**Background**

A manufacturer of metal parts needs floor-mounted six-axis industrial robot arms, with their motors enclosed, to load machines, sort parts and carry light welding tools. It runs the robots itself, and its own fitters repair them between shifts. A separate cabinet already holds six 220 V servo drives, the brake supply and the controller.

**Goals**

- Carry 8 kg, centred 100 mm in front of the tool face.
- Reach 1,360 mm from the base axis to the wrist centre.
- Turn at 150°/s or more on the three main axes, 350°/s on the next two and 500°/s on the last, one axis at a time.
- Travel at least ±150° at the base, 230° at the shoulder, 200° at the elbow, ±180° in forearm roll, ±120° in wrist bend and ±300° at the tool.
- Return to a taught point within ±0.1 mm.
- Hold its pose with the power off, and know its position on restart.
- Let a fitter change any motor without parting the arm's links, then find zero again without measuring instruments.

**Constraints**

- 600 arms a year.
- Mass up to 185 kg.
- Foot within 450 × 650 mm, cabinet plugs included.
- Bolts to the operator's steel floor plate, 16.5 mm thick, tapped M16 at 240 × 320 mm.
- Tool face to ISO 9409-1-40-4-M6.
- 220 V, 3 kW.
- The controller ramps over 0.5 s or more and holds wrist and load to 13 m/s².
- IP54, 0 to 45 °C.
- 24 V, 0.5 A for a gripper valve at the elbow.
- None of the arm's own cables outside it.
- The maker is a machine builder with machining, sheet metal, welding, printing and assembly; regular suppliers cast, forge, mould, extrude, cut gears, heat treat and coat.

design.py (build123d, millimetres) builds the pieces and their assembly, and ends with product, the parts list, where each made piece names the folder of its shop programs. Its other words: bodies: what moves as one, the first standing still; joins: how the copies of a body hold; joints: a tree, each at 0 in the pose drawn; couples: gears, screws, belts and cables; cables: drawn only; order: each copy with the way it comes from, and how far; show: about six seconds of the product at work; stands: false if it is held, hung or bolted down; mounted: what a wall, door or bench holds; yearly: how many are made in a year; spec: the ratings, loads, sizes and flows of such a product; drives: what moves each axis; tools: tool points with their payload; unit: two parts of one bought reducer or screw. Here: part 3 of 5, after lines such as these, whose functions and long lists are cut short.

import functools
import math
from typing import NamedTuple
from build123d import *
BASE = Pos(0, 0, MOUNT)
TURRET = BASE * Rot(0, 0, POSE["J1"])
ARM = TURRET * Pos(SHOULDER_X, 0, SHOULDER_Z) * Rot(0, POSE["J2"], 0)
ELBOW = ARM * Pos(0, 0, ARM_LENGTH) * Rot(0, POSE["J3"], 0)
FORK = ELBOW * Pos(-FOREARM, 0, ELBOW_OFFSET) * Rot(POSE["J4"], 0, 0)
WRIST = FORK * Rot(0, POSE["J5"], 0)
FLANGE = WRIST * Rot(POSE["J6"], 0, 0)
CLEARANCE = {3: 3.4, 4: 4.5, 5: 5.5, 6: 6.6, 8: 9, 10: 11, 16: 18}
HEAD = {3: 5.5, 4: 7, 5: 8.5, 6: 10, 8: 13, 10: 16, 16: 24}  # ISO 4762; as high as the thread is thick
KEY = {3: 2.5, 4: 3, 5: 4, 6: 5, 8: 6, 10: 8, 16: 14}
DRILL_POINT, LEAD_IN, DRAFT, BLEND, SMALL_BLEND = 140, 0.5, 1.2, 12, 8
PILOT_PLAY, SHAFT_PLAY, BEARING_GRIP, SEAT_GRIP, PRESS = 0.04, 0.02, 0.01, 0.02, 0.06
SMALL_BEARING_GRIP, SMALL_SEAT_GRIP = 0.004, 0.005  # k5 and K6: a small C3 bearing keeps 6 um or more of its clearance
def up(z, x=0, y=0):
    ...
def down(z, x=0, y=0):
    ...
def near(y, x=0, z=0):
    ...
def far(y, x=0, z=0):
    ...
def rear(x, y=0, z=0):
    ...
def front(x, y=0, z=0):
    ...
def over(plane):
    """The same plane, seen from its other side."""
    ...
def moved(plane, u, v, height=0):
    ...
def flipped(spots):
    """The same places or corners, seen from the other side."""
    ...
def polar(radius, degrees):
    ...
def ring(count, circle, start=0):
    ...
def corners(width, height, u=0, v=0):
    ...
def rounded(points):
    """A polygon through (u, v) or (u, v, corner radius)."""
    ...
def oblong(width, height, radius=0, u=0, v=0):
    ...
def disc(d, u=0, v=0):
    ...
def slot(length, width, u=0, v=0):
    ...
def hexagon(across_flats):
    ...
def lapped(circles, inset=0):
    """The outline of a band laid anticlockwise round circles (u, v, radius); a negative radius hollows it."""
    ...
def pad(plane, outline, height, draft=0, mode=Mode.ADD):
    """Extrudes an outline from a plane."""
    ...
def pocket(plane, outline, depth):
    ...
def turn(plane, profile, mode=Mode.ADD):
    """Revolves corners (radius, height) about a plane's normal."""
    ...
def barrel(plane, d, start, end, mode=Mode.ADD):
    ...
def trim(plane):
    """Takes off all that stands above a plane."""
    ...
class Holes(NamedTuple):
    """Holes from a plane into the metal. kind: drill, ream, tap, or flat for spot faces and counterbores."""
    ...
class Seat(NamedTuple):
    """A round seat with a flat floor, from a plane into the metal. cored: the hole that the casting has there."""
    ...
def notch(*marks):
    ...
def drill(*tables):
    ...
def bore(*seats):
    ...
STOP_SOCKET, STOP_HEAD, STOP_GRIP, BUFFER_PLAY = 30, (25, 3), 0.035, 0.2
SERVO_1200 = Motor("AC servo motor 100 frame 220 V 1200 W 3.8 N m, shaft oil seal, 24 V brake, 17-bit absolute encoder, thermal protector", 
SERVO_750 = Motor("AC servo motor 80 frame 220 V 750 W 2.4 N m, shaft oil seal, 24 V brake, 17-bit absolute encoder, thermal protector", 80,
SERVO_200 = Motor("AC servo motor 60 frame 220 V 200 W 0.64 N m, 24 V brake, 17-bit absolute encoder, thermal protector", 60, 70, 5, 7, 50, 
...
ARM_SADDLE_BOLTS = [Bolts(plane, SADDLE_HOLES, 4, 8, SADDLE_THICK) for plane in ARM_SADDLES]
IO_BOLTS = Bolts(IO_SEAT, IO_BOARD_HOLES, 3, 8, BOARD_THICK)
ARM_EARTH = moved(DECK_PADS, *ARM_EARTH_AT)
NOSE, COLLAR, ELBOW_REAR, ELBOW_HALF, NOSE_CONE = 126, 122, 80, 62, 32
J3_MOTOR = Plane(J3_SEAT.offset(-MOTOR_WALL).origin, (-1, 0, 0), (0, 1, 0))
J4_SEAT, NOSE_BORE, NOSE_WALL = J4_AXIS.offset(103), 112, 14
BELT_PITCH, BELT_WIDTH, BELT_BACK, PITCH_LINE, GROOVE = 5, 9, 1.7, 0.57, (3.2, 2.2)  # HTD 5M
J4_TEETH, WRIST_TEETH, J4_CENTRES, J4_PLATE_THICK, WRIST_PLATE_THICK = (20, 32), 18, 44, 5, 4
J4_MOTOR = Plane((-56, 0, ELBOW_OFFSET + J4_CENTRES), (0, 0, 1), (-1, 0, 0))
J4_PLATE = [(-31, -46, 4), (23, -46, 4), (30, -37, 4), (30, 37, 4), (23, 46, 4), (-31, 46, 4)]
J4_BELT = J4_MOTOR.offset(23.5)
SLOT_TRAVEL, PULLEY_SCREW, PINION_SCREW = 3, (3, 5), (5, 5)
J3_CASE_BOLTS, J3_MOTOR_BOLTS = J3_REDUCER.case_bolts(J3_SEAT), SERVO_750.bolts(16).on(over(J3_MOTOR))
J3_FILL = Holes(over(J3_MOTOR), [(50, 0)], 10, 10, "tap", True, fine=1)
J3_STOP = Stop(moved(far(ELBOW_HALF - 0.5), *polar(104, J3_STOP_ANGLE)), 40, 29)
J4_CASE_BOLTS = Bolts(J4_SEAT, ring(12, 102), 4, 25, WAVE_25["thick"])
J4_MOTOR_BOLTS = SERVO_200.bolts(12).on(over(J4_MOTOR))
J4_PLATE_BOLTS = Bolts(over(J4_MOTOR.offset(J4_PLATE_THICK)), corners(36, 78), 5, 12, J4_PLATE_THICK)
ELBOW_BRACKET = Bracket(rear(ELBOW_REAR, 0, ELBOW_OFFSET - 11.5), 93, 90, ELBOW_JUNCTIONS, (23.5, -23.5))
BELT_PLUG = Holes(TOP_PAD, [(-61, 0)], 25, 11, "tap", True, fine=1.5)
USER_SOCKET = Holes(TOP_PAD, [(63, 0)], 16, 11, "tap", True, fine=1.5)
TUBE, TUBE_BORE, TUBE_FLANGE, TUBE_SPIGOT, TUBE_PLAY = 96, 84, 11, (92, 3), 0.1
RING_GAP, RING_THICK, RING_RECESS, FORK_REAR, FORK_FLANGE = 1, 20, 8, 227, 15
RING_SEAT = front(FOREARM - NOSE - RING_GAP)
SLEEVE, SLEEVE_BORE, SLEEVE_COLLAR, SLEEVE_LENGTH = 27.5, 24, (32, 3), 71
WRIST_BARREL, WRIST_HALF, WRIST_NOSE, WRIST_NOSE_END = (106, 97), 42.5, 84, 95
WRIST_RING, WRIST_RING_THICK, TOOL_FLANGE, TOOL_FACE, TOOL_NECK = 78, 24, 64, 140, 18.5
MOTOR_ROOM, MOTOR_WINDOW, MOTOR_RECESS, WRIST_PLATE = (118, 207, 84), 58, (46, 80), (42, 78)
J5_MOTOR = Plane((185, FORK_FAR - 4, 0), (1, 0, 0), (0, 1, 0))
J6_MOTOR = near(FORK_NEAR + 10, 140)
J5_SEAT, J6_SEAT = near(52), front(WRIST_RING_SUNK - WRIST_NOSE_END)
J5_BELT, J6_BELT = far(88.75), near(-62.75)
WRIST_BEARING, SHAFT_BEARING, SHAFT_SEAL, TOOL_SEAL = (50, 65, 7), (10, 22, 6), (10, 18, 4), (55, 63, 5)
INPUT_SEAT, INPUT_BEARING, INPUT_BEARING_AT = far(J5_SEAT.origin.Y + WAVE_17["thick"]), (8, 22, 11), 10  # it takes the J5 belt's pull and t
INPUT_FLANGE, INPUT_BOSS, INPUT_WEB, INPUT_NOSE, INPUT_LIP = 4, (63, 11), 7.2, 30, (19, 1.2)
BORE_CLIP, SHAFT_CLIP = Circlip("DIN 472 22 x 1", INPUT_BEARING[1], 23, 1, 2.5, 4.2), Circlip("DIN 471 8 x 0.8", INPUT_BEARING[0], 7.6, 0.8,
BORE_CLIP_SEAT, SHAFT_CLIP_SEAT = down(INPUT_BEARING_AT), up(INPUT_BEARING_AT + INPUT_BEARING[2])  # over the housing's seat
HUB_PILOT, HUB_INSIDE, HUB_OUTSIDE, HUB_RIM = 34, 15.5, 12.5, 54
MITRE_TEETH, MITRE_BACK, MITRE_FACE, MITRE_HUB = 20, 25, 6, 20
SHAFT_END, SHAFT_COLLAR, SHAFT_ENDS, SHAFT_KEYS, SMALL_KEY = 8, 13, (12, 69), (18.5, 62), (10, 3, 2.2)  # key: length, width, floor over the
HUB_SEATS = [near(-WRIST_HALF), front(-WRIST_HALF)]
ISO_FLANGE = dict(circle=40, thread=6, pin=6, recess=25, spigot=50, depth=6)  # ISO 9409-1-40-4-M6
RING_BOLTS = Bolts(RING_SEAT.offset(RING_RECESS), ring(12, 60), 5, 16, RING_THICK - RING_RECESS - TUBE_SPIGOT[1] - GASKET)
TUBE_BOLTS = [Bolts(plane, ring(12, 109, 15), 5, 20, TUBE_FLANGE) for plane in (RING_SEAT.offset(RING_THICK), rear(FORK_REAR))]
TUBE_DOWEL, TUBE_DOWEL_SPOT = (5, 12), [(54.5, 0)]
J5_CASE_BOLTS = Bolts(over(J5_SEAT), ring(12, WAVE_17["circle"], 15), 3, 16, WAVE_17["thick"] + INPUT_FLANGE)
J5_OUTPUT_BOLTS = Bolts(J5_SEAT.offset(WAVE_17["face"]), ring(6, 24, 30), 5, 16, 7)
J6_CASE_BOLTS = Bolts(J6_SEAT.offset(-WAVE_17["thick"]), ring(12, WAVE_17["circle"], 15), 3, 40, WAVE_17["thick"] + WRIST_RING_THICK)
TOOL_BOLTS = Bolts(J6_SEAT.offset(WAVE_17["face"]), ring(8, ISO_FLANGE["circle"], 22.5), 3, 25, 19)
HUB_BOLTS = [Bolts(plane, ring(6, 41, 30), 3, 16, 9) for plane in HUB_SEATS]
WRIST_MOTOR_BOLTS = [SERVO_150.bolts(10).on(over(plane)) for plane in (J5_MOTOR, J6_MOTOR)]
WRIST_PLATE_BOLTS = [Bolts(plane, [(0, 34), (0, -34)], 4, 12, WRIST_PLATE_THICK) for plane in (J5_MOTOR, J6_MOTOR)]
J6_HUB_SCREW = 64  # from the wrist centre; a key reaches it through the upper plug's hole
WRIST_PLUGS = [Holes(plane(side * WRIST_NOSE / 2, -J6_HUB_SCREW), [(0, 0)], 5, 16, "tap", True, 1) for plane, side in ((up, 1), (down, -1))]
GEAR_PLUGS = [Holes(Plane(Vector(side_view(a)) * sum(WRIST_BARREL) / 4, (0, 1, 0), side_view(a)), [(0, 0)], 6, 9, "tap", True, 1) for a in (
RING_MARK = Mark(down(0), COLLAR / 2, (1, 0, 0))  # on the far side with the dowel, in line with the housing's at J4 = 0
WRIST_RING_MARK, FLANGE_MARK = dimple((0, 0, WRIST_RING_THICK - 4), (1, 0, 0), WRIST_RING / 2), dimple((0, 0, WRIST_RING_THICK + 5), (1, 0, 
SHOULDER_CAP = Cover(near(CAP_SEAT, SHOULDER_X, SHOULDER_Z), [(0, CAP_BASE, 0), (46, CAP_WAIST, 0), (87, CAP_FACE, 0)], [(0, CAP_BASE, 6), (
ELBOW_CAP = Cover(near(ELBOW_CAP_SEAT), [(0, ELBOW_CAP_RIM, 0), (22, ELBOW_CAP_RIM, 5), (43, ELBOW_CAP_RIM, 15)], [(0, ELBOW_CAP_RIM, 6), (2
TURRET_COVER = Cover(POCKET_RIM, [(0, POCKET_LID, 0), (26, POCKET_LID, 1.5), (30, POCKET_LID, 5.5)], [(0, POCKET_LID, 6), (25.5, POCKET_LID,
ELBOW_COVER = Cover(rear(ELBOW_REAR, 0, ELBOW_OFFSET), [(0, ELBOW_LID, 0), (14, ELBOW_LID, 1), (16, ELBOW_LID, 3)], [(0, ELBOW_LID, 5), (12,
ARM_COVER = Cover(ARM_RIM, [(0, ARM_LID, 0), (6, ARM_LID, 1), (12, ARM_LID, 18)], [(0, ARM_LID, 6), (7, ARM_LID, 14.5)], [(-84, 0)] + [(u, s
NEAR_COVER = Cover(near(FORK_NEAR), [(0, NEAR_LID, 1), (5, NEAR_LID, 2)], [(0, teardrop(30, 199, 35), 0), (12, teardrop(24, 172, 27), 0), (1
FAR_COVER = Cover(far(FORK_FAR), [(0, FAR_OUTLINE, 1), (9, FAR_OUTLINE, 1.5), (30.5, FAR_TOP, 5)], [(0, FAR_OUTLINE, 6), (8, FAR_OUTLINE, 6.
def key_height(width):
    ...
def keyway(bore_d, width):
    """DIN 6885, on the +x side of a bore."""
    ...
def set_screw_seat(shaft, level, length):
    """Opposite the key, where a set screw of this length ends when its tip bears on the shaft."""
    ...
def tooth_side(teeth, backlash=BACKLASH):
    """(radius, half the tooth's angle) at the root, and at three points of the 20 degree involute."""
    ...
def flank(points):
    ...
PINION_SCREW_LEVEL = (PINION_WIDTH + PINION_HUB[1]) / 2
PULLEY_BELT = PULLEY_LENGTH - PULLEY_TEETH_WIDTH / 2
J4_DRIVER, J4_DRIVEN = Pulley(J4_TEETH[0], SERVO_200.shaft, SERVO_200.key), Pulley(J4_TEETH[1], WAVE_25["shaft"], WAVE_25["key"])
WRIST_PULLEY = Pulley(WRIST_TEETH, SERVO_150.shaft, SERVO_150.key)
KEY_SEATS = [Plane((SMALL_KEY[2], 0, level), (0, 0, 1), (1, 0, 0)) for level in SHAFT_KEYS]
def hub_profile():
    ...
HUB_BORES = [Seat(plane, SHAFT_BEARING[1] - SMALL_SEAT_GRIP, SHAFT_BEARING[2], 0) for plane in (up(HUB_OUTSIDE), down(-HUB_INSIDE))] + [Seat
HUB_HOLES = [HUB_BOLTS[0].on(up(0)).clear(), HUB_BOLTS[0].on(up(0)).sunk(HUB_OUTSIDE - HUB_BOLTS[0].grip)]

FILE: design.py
def make_bearing_hub():
    with BuildPart() as part:
        turn(up(0), hub_profile())
        bore(*HUB_BORES)
        drill(*HUB_HOLES)
    return part.part


def input_housing_profile():
    """z = 0 lies on the J5 reducer's flange. The cup is centred on the reducer's back, and the nose holds the bearing."""
    rim, cup, boss, nose, top = WAVE_17["flange"] / 2, WAVE_17["back"] / 2, INPUT_BOSS[0] / 2, INPUT_NOSE / 2, INPUT_BEARING_AT + INPUT_BEARING[2] + INPUT_LIP[1]
    inside = [(0, INPUT_WEB), (cup, INPUT_WEB), (cup, LEAD_IN), (cup + LEAD_IN, 0)]
    return inside + [(rim, 0), (rim, INPUT_FLANGE), (boss, INPUT_FLANGE), (boss, INPUT_BOSS[1]), (nose, INPUT_BOSS[1]), (nose, top), (0, top)]


INPUT_BORES = [Seat(down(INPUT_WEB), INPUT_BEARING[1] - SMALL_SEAT_GRIP, INPUT_BEARING_AT + INPUT_BEARING[2] - INPUT_WEB, 0), Seat(down(INPUT_BEARING_AT + INPUT_BEARING[2]), *INPUT_LIP, 0, False)]
INPUT_HOLES = J5_CASE_BOLTS.on(up(0)).clear(INPUT_FLANGE)


def make_j5_input_housing():
    with BuildPart() as part:
        turn(up(0), input_housing_profile())
        bore(*INPUT_BORES)
        BORE_CLIP.cut(BORE_CLIP_SEAT)
        drill(INPUT_HOLES)
    return part.part


def stop_pin_profile(stop):
    """z = 0 is the buffer's seat."""
    radius, (head, height) = (stop.pin + STOP_GRIP) / 2, STOP_HEAD
    top = stop.length + height
    return [(0, -STOP_SOCKET), (radius - 1, -STOP_SOCKET), (radius, 2 - STOP_SOCKET), (radius, stop.length), (head / 2, stop.length), (head / 2, top - 1), (head / 2 - 1, top), (0, top)]


def make_stop_pin(stop):
    with BuildPart() as part:
        turn(up(0), stop_pin_profile(stop))
    return part.part


# ---------------------------------------------------------------- Turned rings and tubes
def cable_tube_profile():
    """z = 0 is the underside of the collar. The foot is pressed into the base, and the lip seal runs on the top."""
    inside, outside, foot, collar = CABLE_TUBE_BORE / 2, CABLE_TUBE / 2, (CABLE_TUBE + PRESS) / 2, CABLE_TUBE_COLLAR / 2
    low, high = SHELF_UNDER - CABLE_TUBE_SEAT, CABLE_TUBE_TOP - CABLE_TUBE_SEAT
    return [(inside + 1, low), (foot - LEAD_IN, low), (foot, low + LEAD_IN), (foot, 0), (collar, 0), (collar, 3.8), (outside, 3.8), (outside, high - 1), (outside - 1, high), (inside + 1, high), (inside, high - 1), (inside, low + 1)]


def make_cable_tube():
    with BuildPart() as part:
        turn(up(0), cable_tube_profile())
    return part.part


def sleeve_profile():
    """z = 0 is the collar's face. The nose is pressed into the output ring, and the collar is caught between ring and reducer."""
    inside, outside, nose, collar = SLEEVE_BORE / 2, (SLEEVE - 0.2) / 2, (SLEEVE + 0.15) / 2, SLEEVE_COLLAR[0] / 2
    low, back, high = -SLEEVE_LENGTH, 0.2 - SLEEVE_COLLAR[1], RING_WEB - SLEEVE_SEAT
    return [(inside + LEAD_IN, low), (outside - LEAD_IN, low), (outside, low + LEAD_IN), (outside, back), (collar, back), (collar, 0), (nose, 0), (nose, high - LEAD_IN), (nose - LEAD_IN, high), (inside + LEAD_IN, high), (inside, high - LEAD_IN), (inside, low + LEAD_IN)]


def make_cable_sleeve():
    with BuildPart() as part:
        turn(up(0), sleeve_profile())
    return part.part


def chamfered(d, start, end):
    return [(0, start), (d / 2 - LEAD_IN, start), (d / 2, start + LEAD_IN), (d / 2, end - LEAD_IN), (d / 2 - LEAD_IN, end), (0, end)]


RING_WEB, SLEEVE_SEAT = RING_RECESS + RING_BOLTS.grip, RING_RECESS + SLEEVE_COLLAR[1]
RING_SEATS = [Seat(down(0), WAVE_25["output"], RING_RECESS, 0), Seat(up(RING_THICK), TUBE_SPIGOT[0], RING_THICK - RING_WEB, 0), Seat(down(RING_RECESS), SLEEVE_COLLAR[0] + 1, SLEEVE_COLLAR[1], 0, False), Seat(down(SLEEVE_SEAT), SLEEVE, RING_WEB - SLEEVE_SEAT, 0)]
RING_HOLES = [RING_BOLTS.on(up(RING_RECESS)).clear(), TUBE_BOLTS[0].on(up(RING_THICK)).tapped(), Holes(up(RING_THICK), TUBE_DOWEL_SPOT, TUBE_DOWEL[0], TUBE_DOWEL[1] / 2, "ream")]


def make_output_ring():
    with BuildPart() as part:
        turn(up(0), chamfered(COLLAR, 0, RING_THICK))
        bore(*RING_SEATS)
        notch(RING_MARK)
        drill(*RING_HOLES)
    return part.part


WRIST_RING_SEATS = [Seat(down(0), WAVE_17["spigot"], WRIST_RING_THICK, 0), Seat(up(WRIST_RING_THICK), TOOL_SEAL[1], 1, 0)]
WRIST_RING_HOLES = [J6_CASE_BOLTS.on(up(0)).clear(WRIST_RING_THICK)]


def make_wrist_ring():
    with BuildPart() as part:
        turn(up(0), chamfered(WRIST_RING, 0, WRIST_RING_THICK))
        bore(*WRIST_RING_SEATS)
        drill(*WRIST_RING_HOLES, WRIST_RING_MARK)
    return part.part


TOOL_END = TOOL_FACE + J6_SEAT.origin.X
TOOL_SEATS = [Seat(down(TOOL_NECK), WAVE_17["output"], WAVE_17["face"] - TOOL_NECK, 0), Seat(up(TOOL_END), ISO_FLANGE["recess"], ISO_FLANGE["depth"], 0)]
TOOL_HOLES = [
    TOOL_BOLTS.on(up(WAVE_17["face"])).clear(), TOOL_BOLTS.on(up(WAVE_17["face"])).sunk(TOOL_END - WAVE_17["face"] - TOOL_BOLTS.grip),
    Holes(up(TOOL_END), ring(4, ISO_FLANGE["circle"], 45), ISO_FLANGE["thread"], 10, "tap"), Holes(up(TOOL_END), ring(1, ISO_FLANGE["circle"]), ISO_FLANGE["pin"], 8, "ream"),
]


def tool_profile():
    neck, body, spigot, start, shoulder = TOOL_SEAL[0] / 2, TOOL_FLANGE / 2, (ISO_FLANGE["spigot"] - SHAFT_PLAY) / 2, WRIST_RING_THICK + 0.5, TOOL_END - ISO_FLANGE["depth"]
    return [(0, TOOL_NECK), (neck - LEAD_IN, TOOL_NECK), (neck, TOOL_NECK + LEAD_IN), (neck, start), (body - LEAD_IN, start), (body, start + LEAD_IN), (body, shoulder - 1), (body - 1, shoulder), (spigot, shoulder), (spigot, TOOL_END - LEAD_IN), (spigot - LEAD_IN, TOOL_END), (0, TOOL_END)]


def make_tool_flange():
    with BuildPart() as part:  # its face is ISO 9409-1-40-4-M6
        turn(up(0), tool_profile())
        bore(*TOOL_SEATS)
        drill(*TOOL_HOLES, FLANGE_MARK)
    return part.part


# ---------------------------------------------------------------- Plates, brackets and boards
class Plate(NamedTuple):
    """A flat piece on z = 0: its outline, the outlines cut out of it, and the holes that are drilled in it."""

    outline: Face
    thick: float
    cuts: list
    holes: list = []


def clearances(bolts):
    return [disc(CLEARANCE[bolts.d], *spot) for spot in bolts.spots]


def tapped_through(bolts, thick, u=0, v=0):
    return bolts.on(up(thick, u, v)).tapped(thick)


def motor_plate(outline, motor_bolts, pilot, plate_bolts):
    slots = [slot(CLEARANCE[plate_bolts.d] + SLOT_TRAVEL, CLEARANCE[plate_bolts.d], *spot) for spot in plate_bolts.spots]
    return Plate(outline, plate_bolts.grip, [disc(pilot + 0.2), *slots], [tapped_through(motor_bolts, plate_bolts.grip)])


CELL_HOLDER_AT = (0, 4)
CELL_HOLDER_HOLES = Holes(up(BOARD_THICK, *CELL_HOLDER_AT), corners(46.5, 12)[1::2], 2.6, BOARD_THICK, through=True)  # Keystone 2460
CONNECTOR_PLATE = Plate(oblong(*PANEL_SIZE, 6), PANEL_THICK, [oblong(*BATTERY_OPENING, 3, 0, BATTERY_AT), *[oblong(*SOCKET_CUT, 2, *at) for at in SOCKET_SPOTS], *clearances(PANEL_BOLTS)], [tapped_through(SOCKET_BOLTS, PANEL_THICK), tapped_through(LID_BOLTS, PANEL_THICK, 0, BATTERY_AT)])
LID_PLATE = Plate(oblong(*BATTERY_LID, 5), LID_THICK, clearances(LID_BOLTS), [Holes(up(LID_THICK), BATTERY_BOARD_HOLES, STUD[0], LID_THICK, through=True)])
FLOOR_PLATE = Plate(disc(FLOOR_LID), FLOOR_LID_THICK, clearances(FLOOR_LID_BOLTS))
J4_MOTOR_PLATE = motor_plate(rounded(J4_PLATE), J4_MOTOR_BOLTS, SERVO_200.pilot, J4_PLATE_BOLTS)
WRIST_MOTOR_PLATE = motor_plate(oblong(*WRIST_PLATE, 5), WRIST_MOTOR_BOLTS[0], SERVO_150.pilot, WRIST_PLATE_BOLTS[0])
GROMMET_PLATE = Plate(lapped(DUCT_BOSS, 2), GROMMET_PLATE_THICK, [disc(GROMMET_OPENING), *clearances(GROMMET_BOLTS)])
BATTERY_PCB = Plate(oblong(*BATTERY_BOARD, 2), BOARD_THICK, [disc(BOARD_HOLE, *spot) for spot in BATTERY_BOARD_HOLES], [CELL_HOLDER_HOLES])
IO_PCB = Plate(oblong(*IO_BOARD, 2), BOARD_THICK, [disc(BOARD_HOLE, *spot) for spot in IO_BOARD_HOLES])


def make_plate(plate):
    with BuildPart() as part:
        extrude(plate.outline, plate.thick)
        extrude(plate.cuts, plate.thick, mode=Mode.SUBTRACT)
        drill(*plate.holes)
    return part.part


def make_connector_plate():
    return make_plate(CONNECTOR_PLATE)


def make_battery_lid():
    return make_plate(LID_PLATE)


def make_floor_lid():
    return make_plate(FLOOR_PLATE)


def make_j4_motor_plate():
    return make_plate(J4_MOTOR_PLATE)


def make_wrist_motor_plate():
    return make_plate(WRIST_MOTOR_PLATE)


def make_grommet_plate():
    return make_plate(GROMMET_PLATE)


def make_battery_board():
    return make_plate(BATTERY_PCB)


def make_signal_board():
    return make_plate(IO_PCB)


def make_bracket(bracket):
    """An angle: its tab lies on z = 0, and its leg hangs down beside y = 0."""
    t = BRACKET_THICK
    with BuildPart() as part:
        section = [(-BRACKET_TAB, 0), (0, 0, t), (0, -bracket.leg), (t, -bracket.leg), (t, t, 2 * t), (-BRACKET_TAB, t)]
        pad(rear(-bracket.width / 2), rounded(section), bracket.width)
        for side in (1, -1):
            edge = side * bracket.width / 2
            pocket(up(t), rounded([(edge, -BRACKET_TAB), (edge, TAB_CORNER[1] - BRACKET_TAB), (edge - side * TAB_CORNER[0], -BRACKET_TAB)]), t)
        drill(BRACKET_BOLTS.clear(), bracket.junction_bolts.clear(), bracket.clinch_holes())
    return part.part


def make_connector_bracket():
    return make_bracket(TURRET_BRACKET)


def make_elbow_bracket():
    return make_bracket(ELBOW_BRACKET)


def make_saddle():
    t, (width, height) = SADDLE_THICK, SADDLE_ROOM
    under = [(SADDLE / 2, 0), (width / 2, 0, 2 * t), (width / 2, height, t)]
    upper = [(width / 2 + t, height + t, 2 * t), (width / 2 + t, t, t), (SADDLE / 2, t)]
    mirrored = lambda points: [(-u, *rest) for u, *rest in points[::-1]]
    with BuildPart() as part:
        pad(near(SADDLE_WIDTH / 2), rounded(under + mirrored(under) + mirrored(upper) + upper), SADDLE_WIDTH)
        drill(ARM_SADDLE_BOLTS[0].on(up(0)).clear())
    return part.part


# ---------------------------------------------------------------- Bought motors
def motor_section(motor):
    """A square with its corners off, to let the flange screws by."""
    half = motor.frame / 2
    cut = (motor.circle / 2 - HEAD[motor.screw] / 2 - 0.7) * math.sqrt(2) - half
    return rounded([(*p, 2) for p in sorted(corners(2 * half, 2 * cut) + corners(2 * cut, 2 * half), key=lambda p: math.atan2(p[1], p[0]))])


def spigot(d, start, end):
    """A pilot with its play, and a lead-in at its end."""
    radius, way = (d - PILOT_PLAY) / 2, math.copysign(LEAD_IN, end - start)
    turn(up(0), [(0, start), (radius, start), (radius, end - way), (radius - LEAD_IN, end), (0, end)])

def shaft_key(shaft, width, start, end):
    pad(Plane((shaft / 2 - 1, 0, (start + end) / 2), (0, 0, 1), (1, 0, 0)), slot(end - start, width - 0.03), 1 + key_height(width))


def plug_nose(grip=0):
    length, width = PLUG_NOSE[0] + grip, PLUG_NOSE[1] + grip
    return rounded([(length / 2, width / 2 - 3), (length / 2 - 3, width / 2), *corners(length, width)[1:]])


def encoder_nose(grip=0):
    """It is too wide for the power socket, and the power plug's is too long for this one."""
    d, flat = ENCODER_NOSE[0] + grip, ENCODER_NOSE[1] + grip
    return (disc(d) & oblong(d + 2, d + 2, 0, flat - d - 1)).face()


@functools.cache
def make_stator(motor):
    with BuildPart() as part:
        pad(down(0), oblong(motor.frame, motor.frame, motor.frame / 16), motor.flange)
        pad(down(0), motor_section(motor), motor.lengths[0])
        spigot(motor.pilot, 0, motor.pilot_height)
        barrel(down(0), motor.frame / 2 + 1, motor.flange + 4, motor.lengths[0], Mode.SUBTRACT)
        barrel(down(0), motor.shaft + RUNNING_GAP, -motor.pilot_height, motor.lengths[0], Mode.SUBTRACT)
        drill(motor.bolts(0).clear())
    return part.part


@functools.cache
def make_rotor(motor):
    with BuildPart() as part:
        turn(up(0), chamfered(motor.shaft - SHAFT_PLAY, -sum(motor.lengths[:2]) - 6, motor.shaft_length))
        barrel(down(0), motor.frame / 2, motor.flange + 4 + RUNNING_GAP, motor.lengths[0] - RUNNING_GAP)
        shaft_key(motor.shaft, motor.key, 0.3 * motor.shaft_length, motor.shaft_length - 1)
        drill(*rotor_holes(motor))
    return part.part


def rotor_holes(motor):
    return [motor.shaft_bolt().tapped()] * (motor.shaft > SERVO_200.shaft)


@functools.cache
def make_brake(motor):
    with BuildPart() as part:
        pad(down(-motor.lengths[0]), motor_section(motor), motor.lengths[1])
        barrel(down(-motor.lengths[0]), motor.shaft + RUNNING_GAP, 0, motor.lengths[1], Mode.SUBTRACT)
    return part.part


@functools.cache
def make_encoder(motor):
    start = down(-sum(motor.lengths[:2]))
    with BuildPart() as part:
        pad(start, motor_section(motor), motor.lengths[2])
        trim(far(motor.frame / 2 - PLUG_LEDGE))
        barrel(start, motor.shaft + 1, 0, 7, Mode.SUBTRACT)
        for socket, nose in zip(motor.sockets(), (plug_nose, encoder_nose)):
            pocket(socket, nose(), PLUG_NOSE[2])
    return part.part


@functools.cache
def make_motor_plug(nose):
    with BuildPart() as part:
        pad(up(0), oblong(*PLUG[:2], 2), PLUG[2])
        chamfer(part.faces().sort_by(Axis.Z)[-1].edges(), 1)
        pad(up(-PLUG_NOSE[2]), nose(PLUG_GRIP), PLUG_NOSE[2])
    return part.part


# ---------------------------------------------------------------- Bought reducers
def pin_ring(reducer):
    """Radius, foot and top of the waist where the discs roll in the case."""
    return reducer.output[0] / 2 - 7, 4, reducer.body[1] - 16


def output_holes(reducer):
    face = up(reducer.output[1])
    return [reducer.output_bolts(up(0)).tapped(), Holes(face, [reducer.dowel_spot()], reducer.dowel, DOWEL_LENGTH / 2, "flat")]


def make_cycloidal_case(reducer):
    (flange, thick), (body, height), (waist, foot, top) = reducer.flange, reducer.body, pin_ring(reducer)
    (ring_bore, level), inside, low = reducer.o_rings()[0], reducer.output[0] / 2 + RUNNING_GAP, -reducer.spigot[1]
    with BuildPart() as part:
        barrel(up(0), flange, 0, thick)
        barrel(up(0), body, 0, height)
        spigot(reducer.spigot[0], 0, low)
        turn(up(level), oblong_points(ring_bore / 2, flange / 2, O_RING_GROOVE[0]), Mode.SUBTRACT)
        turn(up(0), [(0, low), (inside, low), (inside, foot), (waist, foot), (waist, top), (inside, top), (inside, height), (0, height)], Mode.SUBTRACT)
        drill(reducer.case_bolts(up(0)).clear())
    return part.part


def oblong_points(inside, outside, height):
    return corners(outside - inside, height, (inside + outside) / 2)


def make_cycloidal_output(reducer):
    (waist, foot, top), (d, face), low, gap = pin_ring(reducer), reducer.output, 1 - reducer.spigot[1], RUNNING_GAP
    groove, (width, depth) = (reducer.o_rings()[1][0] + O_RING) / 2, O_RING_GROOVE
    with BuildPart() as part:
        barrel(up(0), d, low, foot - gap)
        barrel(up(0), 2 * (waist - gap), low, face)
        spigot(d, top + gap, face)
        barrel(up(0), reducer.bore, low, face, Mode.SUBTRACT)
        if reducer is J1_REDUCER:
            barrel(up(0), WHEEL_BORE + 2 * gap, low, J1_INPUT["inside"] + gap, Mode.SUBTRACT)
            drill(Holes(up(face), flipped(J1_DRAIN_PORT.spots), J1_DRAIN_PORT.d, face - low, through=True))
        turn(up(face), oblong_points(groove - width / 2, groove + width / 2, 2 * depth), Mode.SUBTRACT)
        drill(*output_holes(reducer))
    return part.part


J1_INPUT_HOLES = [WHEEL_BOLTS.on(down(-J1_INPUT["top"])).tapped(J1_INPUT["top"] - J1_INPUT["under"])]


def make_j1_input():
    with BuildPart() as part:
        turn(up(0), chamfered(WHEEL_BORE - SHAFT_PLAY, -J1_INPUT["end"], J1_INPUT["inside"]))
        turn(up(0), chamfered(CENTRE_BEARING[0] + BEARING_GRIP, -J1_INPUT["end"], CENTRE_BEARING[2] - J1_INPUT["end"]))
        barrel(down(0), J1_INPUT["flange"], J1_INPUT["under"], J1_INPUT["top"])
        barrel(up(0), J1_REDUCER.bore, -J1_INPUT["end"], J1_INPUT["inside"], Mode.SUBTRACT)
        drill(*J1_INPUT_HOLES)
    return part.part


def make_input_gear(reducer, motor):
    """In the motor's coordinates."""
    screw, start = motor.shaft_bolt(), motor.pilot_height + 1.5
    with BuildPart() as part:
        turn(up(0), chamfered(reducer.bore - 2 * RUNNING_GAP, start, motor.shaft_length + screw.grip + 6))
        bore(Seat(down(start), motor.shaft, motor.shaft_length - start, 0))
        pad(up(start), keyway(motor.shaft, motor.key), motor.shaft_length - start, mode=Mode.SUBTRACT)
        drill(screw.clear(), screw.sunk(6))
    return part.part


WAVE_25_HOLES = [RING_BOLTS.on(up(WAVE_25["face"])).tapped()]
WAVE_17_HOLES = [bolts.on(up(WAVE_17["face"])).tapped() for bolts in (J5_OUTPUT_BOLTS, TOOL_BOLTS)]
WAVE_25_GENERATOR, WAVE_17_GENERATOR, WAVE_17_HUB = (62, 0, 8), (40, -9, -1), 16  # diameter, from, to
WAVE_17_OPENING, WAVE_17_CUP = 34, 8  # in the back of the case; the floor of the flexspline's cup


def generator(size, gap=0, mode=Mode.ADD):
    d, start, end = size
    barrel(up(0), d - 2 * gap, start + gap, end - gap, mode)


def make_j4_case():
    with BuildPart() as part:
        barrel(up(0), WAVE_25["flange"], 0, WAVE_25["thick"])
        spigot(WAVE_25["spigot"], 0, -8)
        barrel(up(0), WAVE_25["output"] + RUNNING_GAP, WAVE_25_GENERATOR[2], WAVE_25["thick"], Mode.SUBTRACT)
        generator(WAVE_25_GENERATOR, mode=Mode.SUBTRACT)
        barrel(up(0), WAVE_25["shaft"] + RUNNING_GAP, -8, 0, Mode.SUBTRACT)
        drill(J4_CASE_BOLTS.on(up(0)).clear())
    return part.part


def make_j4_output():
    with BuildPart() as part:
        spigot(WAVE_25["output"], WAVE_25_GENERATOR[2] + RUNNING_GAP, WAVE_25["face"])
        barrel(up(0), WAVE_25["bore"], 0, WAVE_25["face"], Mode.SUBTRACT)
        barrel(up(0), WAVE_25["shaft"] + RUNNING_GAP, 0, WAVE_25["thick"], Mode.SUBTRACT)
        drill(*WAVE_25_HOLES)
    return part.part


def make_j4_input():
    with BuildPart() as part:
        turn(up(0), chamfered(WAVE_25["shaft"] - SHAFT_PLAY, WAVE_25["tail"], WAVE_25["thick"] - RUNNING_GAP))
        generator(WAVE_25_GENERATOR, RUNNING_GAP)
        shaft_key(WAVE_25["shaft"], WAVE_25["key"], WAVE_25["tail"] + 2, -15)
        barrel(up(0), WAVE_25["bore"], WAVE_25["tail"], WAVE_25["thick"], Mode.SUBTRACT)
    return part.part


@functools.cache
def make_wrist_case():
    with BuildPart() as part:
        barrel(down(0), WAVE_17["flange"], 0, WAVE_17["thick"])
        spigot(WAVE_17["spigot"], 0, WAVE_17["body"])
        spigot(WAVE_17["back"], 0, WAVE_17["tail"])
        barrel(up(0), WAVE_17["output"] + RUNNING_GAP, WAVE_17_GENERATOR[2], WAVE_17["body"], Mode.SUBTRACT)
        generator(WAVE_17_GENERATOR, mode=Mode.SUBTRACT)
        barrel(up(0), WAVE_17_OPENING, WAVE_17["tail"], 0, Mode.SUBTRACT)
        drill(J5_CASE_BOLTS.on(down(0)).clear(WAVE_17["thick"]))
    return part.part


@functools.cache
def make_wrist_output():
    with BuildPart() as part:
        spigot(WAVE_17["output"], WAVE_17_GENERATOR[2] + RUNNING_GAP, WAVE_17["face"])
        barrel(up(0), WAVE_17_GENERATOR[0] + 2, WAVE_17_GENERATOR[2], WAVE_17_CUP, Mode.SUBTRACT)
        drill(*WAVE_17_HOLES)
    return part.part


J5_KEY_SEAT = Plane((SMALL_KEY[2], 0, J5_SEAT.origin.Y - J5_BELT.origin.Y), (0, 0, 1), (1, 0, 0))


def make_j5_input():
    end = J5_SEAT.origin.Y - J5_MOTOR.origin.Y - SERVO_150.shaft_length
    with BuildPart() as part:
        generator(WAVE_17_GENERATOR, RUNNING_GAP)
        shoulder = WAVE_17["thick"] + INPUT_BEARING_AT
        barrel(down(0), INPUT_BEARING[0] + 3, 2, shoulder)
        barrel(down(0), INPUT_BEARING[0] + SMALL_BEARING_GRIP, 2, shoulder + INPUT_BEARING[2])
        turn(up(0), chamfered(SHAFT_END - SHAFT_PLAY, end, -2))
        pad(J5_KEY_SEAT, slot(*SMALL_KEY[:2]), SHAFT_END / 2, mode=Mode.SUBTRACT)
        SHAFT_CLIP.cut(down(-shoulder - INPUT_BEARING[2]))
    return part.part


J6_HUB_HOLES = [Holes(near(-WAVE_17_HUB / 2, 0, J6_HUB_SCREW + J6_SEAT.origin.X), [(0, 0)], PULLEY_SCREW[0], WAVE_17_HUB / 2 - 2, "tap", True)]


def make_j6_input():
    mouth = WRIST_HALF + HUB_OUTSIDE + 1 + J6_SEAT.origin.X
    with BuildPart() as part:
        generator(WAVE_17_GENERATOR, RUNNING_GAP)
        barrel(up(0), WAVE_17_HUB, mouth, -2)
        bore(Seat(down(mouth), SHAFT_END, 14, 0))
        pad(up(mouth), keyway(SHAFT_END, SERVO_150.key), 14, mode=Mode.SUBTRACT)
        drill(*J6_HUB_HOLES)
    return part.part


# ---------------------------------------------------------------- Other bought parts
MITRE_SCREW_LEVEL = MITRE_BACK - 3.7
MITRE_HOLES = [Holes(front(-MITRE_HUB / 2, 0, MITRE_SCREW_LEVEL), [(0, 0)], PULLEY_SCREW[0], MITRE_HUB / 2 - 2, "tap", True)]


def make_mitre_gear():
    """The apex of its pitch cone is the origin."""
    pitch, lean = GEAR_MODULE * MITRE_TEETH / 2, math.sqrt(0.5)
    toe, tip, back = 1 - MITRE_FACE * lean / pitch, (pitch + GEAR_MODULE * lean, pitch - GEAR_MODULE * lean), pitch + 2.5
    side, step = tooth_side(MITRE_TEETH / lean, 2 * BACKLASH), 180 * lean / MITRE_TEETH
    upper, lower = ([polar(radius, way * (step - half)) for radius, half in side] for way in (1, -1))
    rim = [upper[-1], (side[-1][0] + 1, upper[-1][1] + 0.5), (side[-1][0] + 1, lower[-1][1] - 0.5), lower[-1]]
    gap = Wire([*flank(upper), *flank(lower), Edge.make_line(upper[0], lower[0]), *Wire.make_polygon(rim, close=False).edges()])
    heel = Plane((0, 0, 2 * pitch), (lean, 0, -lean), (lean, 0, lean)) * gap
    cutter = Solid.make_loft([heel.transform_geometry(Matrix([[f, 0, 0, 0], [0, f, 0, 0], [0, 0, f, 0]])) for f in (toe - 0.05, 1.05)], ruled=True)
    with BuildPart() as part:
        turn(up(0), [(0, SHAFT_ENDS[0]), (2 * pitch * toe - SHAFT_ENDS[0], SHAFT_ENDS[0]), (tip[0] * toe, tip[1] * toe), tip, (2 * pitch - back, back), (MITRE_HUB / 2, back), (MITRE_HUB / 2, MITRE_BACK), (0, MITRE_BACK)])
        with PolarLocations(0, MITRE_TEETH, 90 / MITRE_TEETH):
            add(cutter, mode=Mode.SUBTRACT)
        bore(Seat(up(MITRE_BACK), SHAFT_END, MITRE_BACK, 0))
        pad(up(0), keyway(SHAFT_END, SMALL_KEY[1]), MITRE_BACK, mode=Mode.SUBTRACT)
        drill(*MITRE_HOLES)
    return part.part


def make_belt(first, second, centres):
    """HTD 5M, round a pulley at the origin and one on +x. Its teeth are drawn on the free spans only."""
    circles = [(0, 0, first.radius), (centres, 0, second.radius)]
    with BuildPart() as part:
        pad(up(-BELT_WIDTH / 2), lapped(circles, -BELT_BACK), BELT_WIDTH)
        pad(up(-BELT_WIDTH / 2), lapped(circles), BELT_WIDTH, mode=Mode.SUBTRACT)
        for span in lapped(circles, 0.55).edges().filter_by(GeomType.LINE):
            count = int((span.length - 22) / BELT_PITCH)
            spots = [span.position_at(0.5 + (k - count / 2) * BELT_PITCH / span.length) for k in range(count + 1)]
            add([up(-BELT_WIDTH / 2, p.X, p.Y) * Solid.make_cylinder(1.5, BELT_WIDTH) for p in spots])
    return part.part


@functools.cache
def make_ring(inside, outside, height):
    with BuildPart() as part:
        turn(up(height / 2), oblong_points(inside / 2, outside / 2, height))
    return part.part


def make_inner_ring(size):
    d, outside, width = size
    return make_ring(d, d + 0.32 * (outside - d), width)


def make_outer_ring(size):
    d, outside, width = size
    return make_ring(d + 0.37 * (outside - d), outside, width)


def make_lip_seal(size):
    inside, outside, width = size[0] / 2, size[1] / 2, size[2]
    with BuildPart() as part:
        turn(up(0), [(outside, 0), (outside, width), (inside + 0.8, width), (inside + 0.8, 2.5), (inside, 1.5), (inside + 0.8, 0.5), (inside + 1.8, 0.5), (inside + 1.8, width - 1.5), (outside - 1.2, width - 1.5), (outside - 1.2, 0)])
    return part.part


def make_face_seal(d, gap):
    """Its back is pressed into a seat, and its lip wipes the face of the next link."""
    height = DUST_SEAT + gap + SEAL_SQUEEZE
    with BuildPart() as part:
        turn(up(0), [(d / 2 - 3, 0), (d / 2, 0), (d / 2, 3), (d / 2 - 2, 3), (d / 2 - 0.4, height), (d / 2 - 1.2, height), (d / 2 - 3, 3)])
    return part.part


def make_o_ring(inside, cord):
    with BuildPart() as part:
        Torus((inside + cord) / 2, cord / 2)
    return part.part


def make_buffer(stop):
    with BuildPart() as part:
        turn(up(0), [(0, 0), (stop.d / 2, 0), (stop.d / 2, stop.length, 2), (0, stop.length)])
        barrel(up(0), stop.pin + BUFFER_PLAY, 0, stop.length, Mode.SUBTRACT)
    return part.part


def make_belt_plug():
    with BuildPart() as part:
        turn(up(0), chamfered(BELT_PLUG.d, -8, 1))
        barrel(up(0), BELT_PLUG.d + 5, 0, 3)
        pocket(up(3), hexagon(8), 6)
    return part.part


def make_grease_plug():
    with BuildPart() as part:  # ISO 9974-2 stud; the sealing ring in its head is not drawn
        turn(up(0), chamfered(J1_DRAIN.d, -8, 1))
        barrel(up(0), 14, 0, 4)
        pocket(up(4), hexagon(5), 5)
    return part.part


def make_connector_socket(kind):
    """A bulkhead housing with its contact insert, two coding pins, and the cheeks of its two locking levers, which hook over the hood's pins."""
    (apart, level), width = HOOD_PINS, HOOD[0]
    with BuildPart() as part:
        pad(up(0), oblong(*SOCKET_FLANGE, 4), SOCKET_BOLTS.grip)
        pad(up(0), oblong(*HOOD, 4), SOCKET_HEIGHT)
        pad(down(0), oblong(SOCKET_CUT[0] - 1, SOCKET_CUT[1] - 8, 2), SOCKET_INSERT)
        for side in (1, -1):
            for end in (1, -1):
                cheek = lapped([(end * (apart / 2 + 8), 14, 7), (end * apart / 2, level, 7)]) - slot(HOOD_PIN + 12, HOOD_PIN, end * (apart / 2 - 6), level)
                pad(rear(side * (width / 2 + 1) - 1), cheek.face(), 2)
        for spot in CODING[kind]:
            barrel(up(SOCKET_HEIGHT, *spot), CODING_PIN[0], 0, CODING_PIN[1])
        drill(SOCKET_BOLTS._replace(plane=up(0), spots=corners(*SOCKET_HOLES)).clear())
    return part.part


def make_connector_hood(kind):
    (apart, level), width = HOOD_PINS, HOOD[0]
    with BuildPart() as part:
        loft([up(z) * oblong(*size, 4) for z, size in ((SOCKET_HEIGHT, HOOD), (56, HOOD), (HOOD_HEIGHT - 12, (width - 2, 78)), (HOOD_HEIGHT, HOOD_TOP))], ruled=True)
        for end in (1, -1):
            barrel(rear(0, end * apart / 2, level), HOOD_PIN, -width / 2 - 5, width / 2 + 5)
        drill(Holes(down(SOCKET_HEIGHT), flipped(CODING[kind]), CODING_PIN[0] + 0.2, CODING_PIN[1] + 1, "flat"), GLAND_THREAD)
    return part.part


def make_connector_gland():
    with BuildPart() as part:
        barrel(down(0), GLAND_THREAD.d, 0, 8)
        pad(up(0), hexagon(33), 6)
        barrel(up(0), 30, 6, 11)
        pad(up(11), hexagon(33), 11)
        turn(up(22), [(0, 0), (16, 0), (11, 8), (0, 8)])
    return part.part


JUNCTION_HOLES = [Holes(down(0), JUNCTION_SCREWS, 3, 8, "tap")]


def make_junction(junction):
    """A header with all its plugs mated."""
    end, top = Plane((0, JUNCTION_LENGTH / 2, 0), (-1, 0, 0), (0, 1, 0)), up(junction.height)
    with BuildPart() as part:
        pad(up(0), oblong(junction.width, JUNCTION_LENGTH, 1), junction.height)
        for across, level in (junction.port(*place) for place in junction.arm + junction.leads):
            mated(moved(end, -across, level), *junction.plug.size)
        for column in junction.tops:
            mated(moved(top, junction.port(column)[0], 0), *junction.plug.size)
        for side in (1, -1) if junction.trunk else ():
            thick, length = junction.trunk.size
            mated(Plane((0, side * (thick + PLUG_GAP) / 2, junction.height), (side, 0, 0), (0, 0, 1)), length, thick)
        drill(*JUNCTION_HOLES)
    return part.part


def mated(plane, width, height):
    """What a plug shows outside its header, with its latch."""
    pad(plane, oblong(width, height), PLUG_LENGTH)
    pad(plane, oblong(LATCH[0], LATCH[2], 0, 0, (height + LATCH[2]) / 2), LATCH[1])


def make_earth_terminal():
    width, reach, thick = EARTH_TAG
    with BuildPart() as part:
        pad(up(0), lapped([(0, 0, width / 2), (reach - 5, 0, 2)]), thick)
        barrel(rear(0, 0, 2.4), 4.4, reach - 8, reach)
        drill(EARTH_BOLT.on(up(0)).clear())
    return part.part


def make_circlip(clip):
    """Its back lies in the groove all round; its lugs stand at the gap."""
    back, way = clip.groove / 2, math.copysign(1, clip.seat - clip.groove)
    eye = clip.lug / 2
    lugs = [polar(back + way * eye, side * math.degrees(math.asin((eye + 0.3) / (back + way * eye)))) for side in (1, -1)]
    with BuildPart() as part:
        turn(up(clip.thick / 2), oblong_points(*sorted((back, back + way * clip.band)), clip.thick))
        pad(up(0), rounded([(0, 0), *[(3 * u, 3 * v) for u, v in lugs]]), clip.thick, mode=Mode.SUBTRACT)
        for spot in lugs:
            barrel(up(0, *spot), clip.lug - 0.2, 0, clip.thick)
        drill(Holes(up(clip.thick), lugs, 0.4 * clip.lug, clip.thick, through=True))
    return part.part


def make_lock_washer():
    with BuildPart() as part:
        barrel(up(0), LOCK_WASHER[0], 0, LOCK_WASHER[1])
        drill(EARTH_BOLT.on(up(0)).clear())
    return part.part


def make_clip(d):
    """A rubber-lined P-clip, shut round a cable that runs along x."""
    with BuildPart() as part:  # DIN 3016
        pad(up(0), lapped([(0, 0, CLIP_WIDTH / 2)] + [(u, CLIP_REACH - 1, 1) for u in (CLIP_WIDTH / 2 - 1, 1 - CLIP_WIDTH / 2)]), CLIP_TAB)
        eye = rear(0, CLIP_REACH, d / 2 + CLIP_BAND)
        barrel(eye, d + 2 * CLIP_BAND - 0.2, -CLIP_WIDTH / 2, CLIP_WIDTH / 2)
        barrel(eye, d - 0.2, -CLIP_WIDTH / 2, CLIP_WIDTH / 2, Mode.SUBTRACT)
        drill(CLIP_BOLTS._replace(plane=up(0), spots=[(0, 0)]).clear())
    return part.part


def make_stud():
    d, length = STUD
    with BuildPart() as part:  # self-clinching, so that the lid stays tight
        turn(up(0), [(0, 0), (d / 2, 0), (d / 2, length - 0.12 * d), (0.38 * d, length), (0, length)])
    return part.part


def make_lock_nut():
    with BuildPart() as part:  # ISO 10511 M3
        pad(up(0), hexagon(5.5), 2.4)
        barrel(up(0), 5, 2.4, 4)
        barrel(up(0), STUD[0], 0, 4, Mode.SUBTRACT)
    return part.part


def make_clinch_nut():
    shank, depth, body, height = CLINCH_NUT
    with BuildPart() as part:
        barrel(up(0), shank, -depth, 0)
        barrel(up(0), body, 0, height)
        barrel(up(0), TURRET_BRACKET.saddle_bolts.d, -depth, height, Mode.SUBTRACT)
    return part.part


def make_user_socket():
    with BuildPart() as part:
        barrel(down(0), USER_SOCKET.d, 0, 10)
        pad(up(0), hexagon(18), 4)
        barrel(up(4), 15, 0, 9)
        turn(up(10), oblong_points(4.2, 6, 6), Mode.SUBTRACT)
    return part.part


@functools.cache
def make_screw(d, length):
    tip = min(0.12 * d, 0.6)
    with BuildPart() as part:  # ISO 4762
        turn(up(0), [(0, -length), (d / 2 - tip, -length), (d / 2, tip - length), (d / 2, 0), (HEAD[d] / 2, 0), (HEAD[d] / 2, 0.9 * d), (HEAD[d] / 2 - 0.09 * d, d), (0, d)])
        pocket(up(d), hexagon(KEY[d]), 0.55 * d)
    return part.part


def make_set_screw(d, length):
    with BuildPart() as part:  # ISO 4026
        turn(up(0), [(0, -length), (0.38 * d, -length), (d / 2, 0.12 * d - length), (d / 2, 0), (0, 0)])
        pocket(up(0), hexagon(d / 2), 0.39 * length)
    return part.part


def make_dowel(d, length):
    with BuildPart() as part:  # ISO 2338
        turn(up(0), [(0, 0), (0.4 * d, 0), (d / 2, d / 10), (d / 2, length - d / 10), (0.4 * d, length), (0, length)])
    return part.part


def make_key():
    with BuildPart() as part:  # DIN 6885 A
        pad(up(0), slot(*SMALL_KEY[:2]), SMALL_KEY[1])
    return part.part


# ---------------------------------------------------------------- Where the repeated pieces go
FRAME = {"base": BASE, "turret": TURRET, "upper arm": ARM, "elbow": ELBOW, "forearm": FORK, "wrist": WRIST, "flange": FLANGE}
HOST = {"J1 centre": "turret", "J1 rotor": "turret", "J2 rotor": "turret", "J3 rotor": "elbow", "J4 rotor": "elbow", "J4 input": "elbow", "J5 rotor": "forearm", "J5 input": "forearm", "J6 rotor": "forearm", "cross shaft": "wrist", "nose shaft": "wrist"}
MOTORS = {"J1": (SERVO_750, J1_MOTOR), "J2": (SERVO_1200, J2_MOTOR), "J3": (SERVO_750, J3_MOTOR), "J4": (SERVO_200, J4_MOTOR), "J5": (SERVO_150, J5_MOTOR), "J6": (SERVO_150, J6_MOTOR)}
CYCLOIDALS = {"J1": (J1_REDUCER, J1_SEAT, "turret", "base"), "J2": (J2_REDUCER, J2_SEAT, "turret", "upper arm"), "J3": (J3_REDUCER, J3_SEAT, "elbow", "upper arm")}
OUTPUT_SEATS = {"J1": J1_SEAT, "J2": SHOULDER_HUB.axis.offset(SHOULDER_HUB.seat), "J3": ELBOW_HUB.axis.offset(ELBOW_HUB.seat)}
OUTPUT_BOLTS = {"J1": CARRIER_BOLTS, "J2": SHOULDER_HUB.bolts, "J3": ELBOW_HUB.bolts}
COVERS = {"Shoulder cap": (SHOULDER_CAP, "turret"), "Turret cover": (TURRET_COVER, "turret"), "Arm cover": (ARM_COVER, "upper arm"), "Elbow cap": (ELBOW_CAP, "elbow"), "Elbow cover": (ELBOW_COVER, "elbow"), "Near wrist cover": (NEAR_COVER, "forearm"), "Far wrist cover": (FAR_COVER, "forearm")}
STOPS = {"J1": (J1_STOP, "base", "Buffer", "Stop pin"), "J2": (J2_STOP, "turret", "Wide buffer", "J2 stop pin"), "J3": (J3_STOP, "elbow", "Short buffer", "Short stop pin")}
SHAFTS = {"cross": near(0), "nose": front(0)}
BRACKETS = {"turret": TURRET_BRACKET, "elbow": ELBOW_BRACKET}
J4_DRIVEN_BELT = moved(J4_BELT, -J4_CENTRES, 0)
PULLEYS = {  # pulley, body, middle of the belt
    "J4 motor pulley": (J4_DRIVER, "J4 rotor", J4_BELT), "J4 reducer pulley": (J4_DRIVEN, "J4 input", over(J4_DRIVEN_BELT)),
    "J5 motor pulley": (WRIST_PULLEY, "J5 rotor", over(moved(J5_BELT, J5_MOTOR.origin.X, 0))), "J5 reducer pulley": (WRIST_PULLEY, "J5 input", J5_BELT),
    "J6 motor pulley": (WRIST_PULLEY, "J6 rotor", over(moved(J6_BELT, J6_MOTOR.origin.X, 0))), "cross pulley": (WRIST_PULLEY, "cross shaft", J6_BELT),
}
PINION = up(PINION_AT, J1_MOTOR.origin.X)
J4_INPUT = J4_DRIVEN_BELT.offset(J4_BELT.origin.X - J4_SEAT.origin.X)
TUBE_SEAT = RING_SEAT.offset(RING_THICK)


class Copy(NamedTuple):
    use: str
    body: str
    place: Location


COPIES = {}

def on(body, *planes):
    """The place in the product of a plane on a body, or of a plane on that plane."""
    return functools.reduce(lambda place, plane: place * plane.location, planes, FRAME[HOST.get(body, body)])


def fit(piece, use, body, *planes):
    COPIES.setdefault(piece, []).append(Copy(use, body, on(body, *planes)))


def screw(use, body, bolts, *planes):
    for spot in bolts.spots:
        fit(f"Screw M{bolts.d}x{bolts.length}", use, body, *planes, moved(bolts.plane, *spot, bolts.grip + bolts.washer))
        if bolts.washer:
            fit(f"Washer M{bolts.d}", use.replace("screws", "washers"), body, *planes, moved(bolts.plane, *spot, bolts.grip))


def fit_saddle(use, body, *planes):
    """A saddle with a rubber pad under its crown, which squeezes the cables."""
    fit("Saddle", use, body, *planes)
    fit("Saddle pad", f"{use} pad", body, *planes, up(SADDLE_ROOM[1] - SADDLE_PAD[1]))


def fit_set_screw(use, body, plane, size, shaft, level):
    fit(f"Set screw M{size[0]}x{size[1]}", use, body, plane, set_screw_seat(shaft, level, size[1]))


def places(piece):
    return [copy.place for copy in COPIES[piece]]


def used(*uses):
    """The names of the copies that serve these uses."""
    return [f"{piece}-{number}" for use in uses for piece, copies in COPIES.items() for number, copy in enumerate(copies, 1) if copy.use == use]


for axis, (motor, plane) in MOTORS.items():
    rotor = f"{axis} rotor"
    for part, body in (("Stator", HOST[rotor]), ("Rotor", rotor), ("Brake", HOST[rotor]), ("Encoder", HOST[rotor])):
        fit(f"{part} {motor.frame}", f"{axis} motor", body, plane)
    for piece, socket in zip(("Motor plug", "Encoder plug"), motor.sockets()):
        fit(piece, f"{axis} plugs", HOST[rotor], plane, socket)
for axis, (reducer, seat, case_body, output_body) in CYCLOIDALS.items():
    (spigot_ring, spigot_level), (face_ring, face_level) = reducer.o_rings()
    output = OUTPUT_SEATS[axis]
    motor, motor_face = MOTORS[axis]
    fit(f"O-ring {motor.pilot}x{PILOT_RING}", f"{axis} motor ring", case_body, motor_face.offset(PILOT_RING_SEAT[1] / 2))
    fit(f"O-ring {spigot_ring:g}x{O_RING}", f"{axis} spigot ring", case_body, seat.offset(spigot_level))
    fit(f"O-ring {face_ring:g}x{O_RING}", f"{axis} face ring", output_body, output.offset(face_level))
    fit(f"Dowel {reducer.dowel}", f"{axis} dowel", output_body, moved(output, *reducer.dowel_spot(), reducer.output[1] - DOWEL_LENGTH / 2))
    screw(f"{axis} case screws", case_body, reducer.case_bolts(seat))
    screw(f"{axis} output screws", output_body, OUTPUT_BOLTS[axis])
for use, body, holes in (("J1 drain", "base", J1_DRAIN), ("J1 fill", "turret", J1_FILL), ("J2 fill", "turret", J2_FILL), ("J2 drain", "upper arm", SHOULDER_HUB.drain()), ("J3 drain", "upper arm", ELBOW_HUB.drain()), ("J3 fill", "elbow", J3_FILL)):
    fit("Grease plug", use, body, moved(holes.plane, *holes.spots[0]))
for axis, (stop, body, buffer, pin) in STOPS.items():
    fit(buffer, f"{axis} buffer", body, stop.seat)
    fit(pin, f"{axis} stop pin", body, stop.seat)
for use, (pulley, body, belt) in PULLEYS.items():
    fit("Wrist pulley" if pulley is WRIST_PULLEY else use, use, body, belt.offset(-PULLEY_BELT))
    fit_set_screw(f"{use} screw", body, belt, PULLEY_SCREW, pulley.bore - SHAFT_PLAY, 0)
for (name, axis), seat, bolts in zip(SHAFTS.items(), HUB_SEATS, HUB_BOLTS):
    shaft = f"{name} shaft"
    fit("Bearing hub", f"{name} hub", "wrist", seat)
    fit("Mitre shaft", shaft, shaft, axis)
    fit("Mitre gear", f"{name} gear", shaft, axis)
    fit_set_screw(f"{name} gear screw", shaft, axis, PULLEY_SCREW, SHAFT_END - SHAFT_PLAY, MITRE_SCREW_LEVEL)
    screw(f"{name} hub screws", "wrist", bolts)
    fit("Shaft seal", f"{name} seal", "wrist", seat.offset(SHAFT_BEARING[2] - HUB_INSIDE + 2))
    for end, key_seat, level in zip(("inner", "outer"), KEY_SEATS, (-HUB_INSIDE, HUB_OUTSIDE - SHAFT_BEARING[2])):
        fit("Key", f"{name} {end} key", shaft, axis, key_seat)
        fit("Shaft bearing inner ring", f"{name} {end} bearing", shaft, seat.offset(level))
        fit("Shaft bearing outer ring", f"{name} {end} bearing", "wrist", seat.offset(level))
fit("J2 loop guard", "J2 guard", "turret", J2_SEAT.offset(J2_REDUCER.flange[1] + J2_REDUCER.case_screws[2]))
fit("J3 loop guard", "J3 guard", "elbow", ELBOW_LINER.seat)
fit("Trough liner", "trough liner", "upper arm", ARM_LINER.seat)
for (body, bracket), pieces in zip(BRACKETS.items(), (("Connector bracket", "Junction", "Signal junction"), ("Elbow bracket", "Elbow junction", "Elbow signal junction"))):
    fit(pieces[0], f"{body} bracket", body, bracket.plane)
    for number, seat in enumerate(bracket.saddle_seats, 1):
        fit_saddle(f"{body} saddle {number}", body, bracket.plane, seat)
    for spot in bracket.saddle_bolts.spots:
        fit("Clinch nut", f"{body} nuts", body, bracket.plane, over(moved(BRACKET_FACE, *spot, -BRACKET_THICK)))
    for piece, junction in zip(pieces[1:], bracket.junctions):
        fit(piece, f"{body} junctions", body, bracket.plane, moved(BRACKET_FACE, junction.at, JUNCTION_AT))
    for use, bolts in (("bracket", BRACKET_BOLTS), ("junction", bracket.junction_bolts), ("saddle", bracket.saddle_bolts)):
        screw(f"{body} {use} screws", body, bolts, bracket.plane)
for seat, hand in zip(ELBOW_BRACKET.saddle_seats, (1, -1)):
    fit("Lead pad", "lead pads", "elbow", ELBOW_BRACKET.plane, moved(seat, hand * (LEAD_PAD[0] - SADDLE_PAD[0]) / 2, 0))
for number, bolts in enumerate(ARM_SADDLE_BOLTS, 1):
    fit_saddle(f"arm saddle {number}", "upper arm", bolts.plane)
    screw("arm saddle screws", "upper arm", bolts)
for name, (cover, body) in COVERS.items():
    screw(f"{name} screws", body, cover.bolts)
for axis, motor_bolts, plate_bolts in zip(("J5", "J6"), WRIST_MOTOR_BOLTS, WRIST_PLATE_BOLTS):
    fit("Wrist motor plate", f"{axis} plate", "forearm", plate_bolts.plane)
    screw(f"{axis} motor screws", "forearm", motor_bolts)
    screw(f"{axis} plate screws", "forearm", plate_bolts)
for end, bolts in zip(("rear", "front"), TUBE_BOLTS):
    fit(f"Dowel {TUBE_DOWEL[0]}", f"{end} dowel", "forearm", moved(bolts.plane, *TUBE_DOWEL_SPOT[0], -TUBE_DOWEL[1] / 2))
    screw(f"{end} tube screws", "forearm", bolts)
for side, holes in zip(("upper", "lower"), WRIST_PLUGS):
    fit("Set screw M5x8", f"{side} wrist plug", "wrist", holes.plane.offset(-0.5))
for number, holes in enumerate(GEAR_PLUGS, 1):
    fit("Set screw M6x6", f"gear plug {number}", "wrist", holes.plane.offset(-0.3))
for use, name, spot in zip(("power connector", "signal connector"), ("Connector", "Signal"), SOCKET_SPOTS):
    for piece, level in (("socket", 0), ("hood", 0), ("gland", HOOD_HEIGHT)):
        fit(f"{name} {piece}", use, "base", moved(PANEL_FACE, *spot, level))
for spot in BATTERY_BOARD_HOLES:
    for piece, use, level in (("Stud", "studs", -SPACER[1] - LID_THICK), ("Spacer", "spacers", -SPACER[1]), ("Lock nut", "battery board nuts", BOARD_THICK)):
        fit(piece, use, "base", moved(BATTERY_SEAT, *spot, level))
for body, bolts in (("base", CLIP_BOLTS), ("turret", TURRET_CLIP_BOLTS)):
    for piece, spot, side in zip(("Power clip", "Signal clip"), bolts.spots, (1, -1)):
        fit(piece, f"{body} {piece}", body, bolts.plane, Plane((*spot, 0), (side, 0, 0), (0, 0, 1)))
for body, seat in (("base", EARTH_STUD), ("upper arm", ARM_EARTH)):
    fit("Earth terminal", f"{body} earth terminal", body, seat)
    fit("Toothed washer", f"{body} earth washer", body, seat.offset(EARTH_TAG[2]))
    screw(f"{body} earth screw", body, EARTH_BOLT.on(seat))
fit("Key", "J5 key", "J5 input", J5_SEAT, J5_KEY_SEAT)
fit("End washer", "pinion washer", "J1 rotor", PINION_BOLT.plane)
screw("pinion end screw", "J1 rotor", PINION_BOLT)
fit("Set screw M3x5", "J6 hub screw", "nose shaft", J6_SEAT, J6_HUB_HOLES[0].plane.offset((SHAFT_END - SHAFT_PLAY - WAVE_17_HUB) / 2 + PULLEY_SCREW[1]))
fit_set_screw("pinion screw", "J1 rotor", PINION, PINION_SCREW, SERVO_750.shaft - SHAFT_PLAY, PINION_SCREW_LEVEL)
screw("J2 shaft screw", "J2 rotor", SERVO_1200.shaft_bolt(), J2_MOTOR)
screw("J3 shaft screw", "J3 rotor", SERVO_750.shaft_bolt(), J3_MOTOR)
for use, body, bolts in (
    ("floor bolts", "base", FOOT_BOLTS), ("clip screws", "base", CLIP_BOLTS), ("floor lid screws", "base", FLOOR_LID_BOLTS), ("panel screws", "base", PANEL_BOLTS), ("socket screws", "base", SOCKET_BOLTS), ("lid screws", "base", LID_BOLTS),
    ("centre gear screws", "J1 centre", WHEEL_BOLTS), ("J1 motor screws", "turret", J1_MOTOR_BOLTS), ("J2 motor screws", "turret", J2_MOTOR_BOLTS), ("grommet screws", "turret", GROMMET_BOLTS), ("turret clip screws", "turret", TURRET_CLIP_BOLTS), ("signal board screws", "upper arm", IO_BOLTS),
    ("J3 motor screws", "elbow", J3_MOTOR_BOLTS), ("J4 case screws", "elbow", J4_CASE_BOLTS), ("J4 motor screws", "elbow", J4_MOTOR_BOLTS), ("J4 plate screws", "elbow", J4_PLATE_BOLTS),
    ("J4 output screws", "forearm", RING_BOLTS), ("J5 case screws", "forearm", J5_CASE_BOLTS), ("J5 output screws", "wrist", J5_OUTPUT_BOLTS), ("J6 case screws", "wrist", J6_CASE_BOLTS), ("J6 output screws", "flange", TOOL_BOLTS),
):
    screw(use, body, bolts)


# ---------------------------------------------------------------- The harness
# The harness is no jacketed cable: loose, greased, fine-stranded ETFE cores lie in a braided screen and a slippery sleeve, and each bends by itself.
# In the loops the thickest, 1.55 across, rolls at 15 times that. Cores in mm2, and what they lay up to with screen and sleeve:
#   arm power 4 x 0.75 (J3, earth) + 9 x 0.5 (J4 to J6) + 5 x 0.35 (brakes): 7.8    arm signal 8 x 0.35 (supplies) + 14 x 0.14: 6.7
#   power trunk 8 x 1 + 3 x 0.75 + 9 x 0.5 + 8 x 0.35: 10.5    motor lead 4 x 1 + 2 x 0.35: 5.5    wrist lead 4 x 0.5 + 2 x 0.35: 4.5
BEND_FACTOR = 3.05
BOARD_PLUGS, BATTERY_PLUG = {"from base": (-13, -5), "to elbow": (13, -5)}, (0, -13)
# At J2 and J3 each bundle lies in a U whose bend rolls half as far as the joint turns, 133 and 116 degrees from limit to limit.
# At J3 the two go round the hub opposite ways, so that each lies alone in the liners' channel, 11 wide or more; their bends face each other and roll together.
# At the lower limit 8 degrees or more of the shorter leg still lie in the channel; between the liners the bends pass the seal 3 clear.
J2_BEND, J3_BENDS, J3_LANE = 208, (187, 198), 65  # where the bends lie with the axis at zero, and the radius of the channel
ARM_LANES, SLACK_TURNS, TAIL, TAIL_RUN = (-3.9, 3.7), 1.5, 4, 7.5
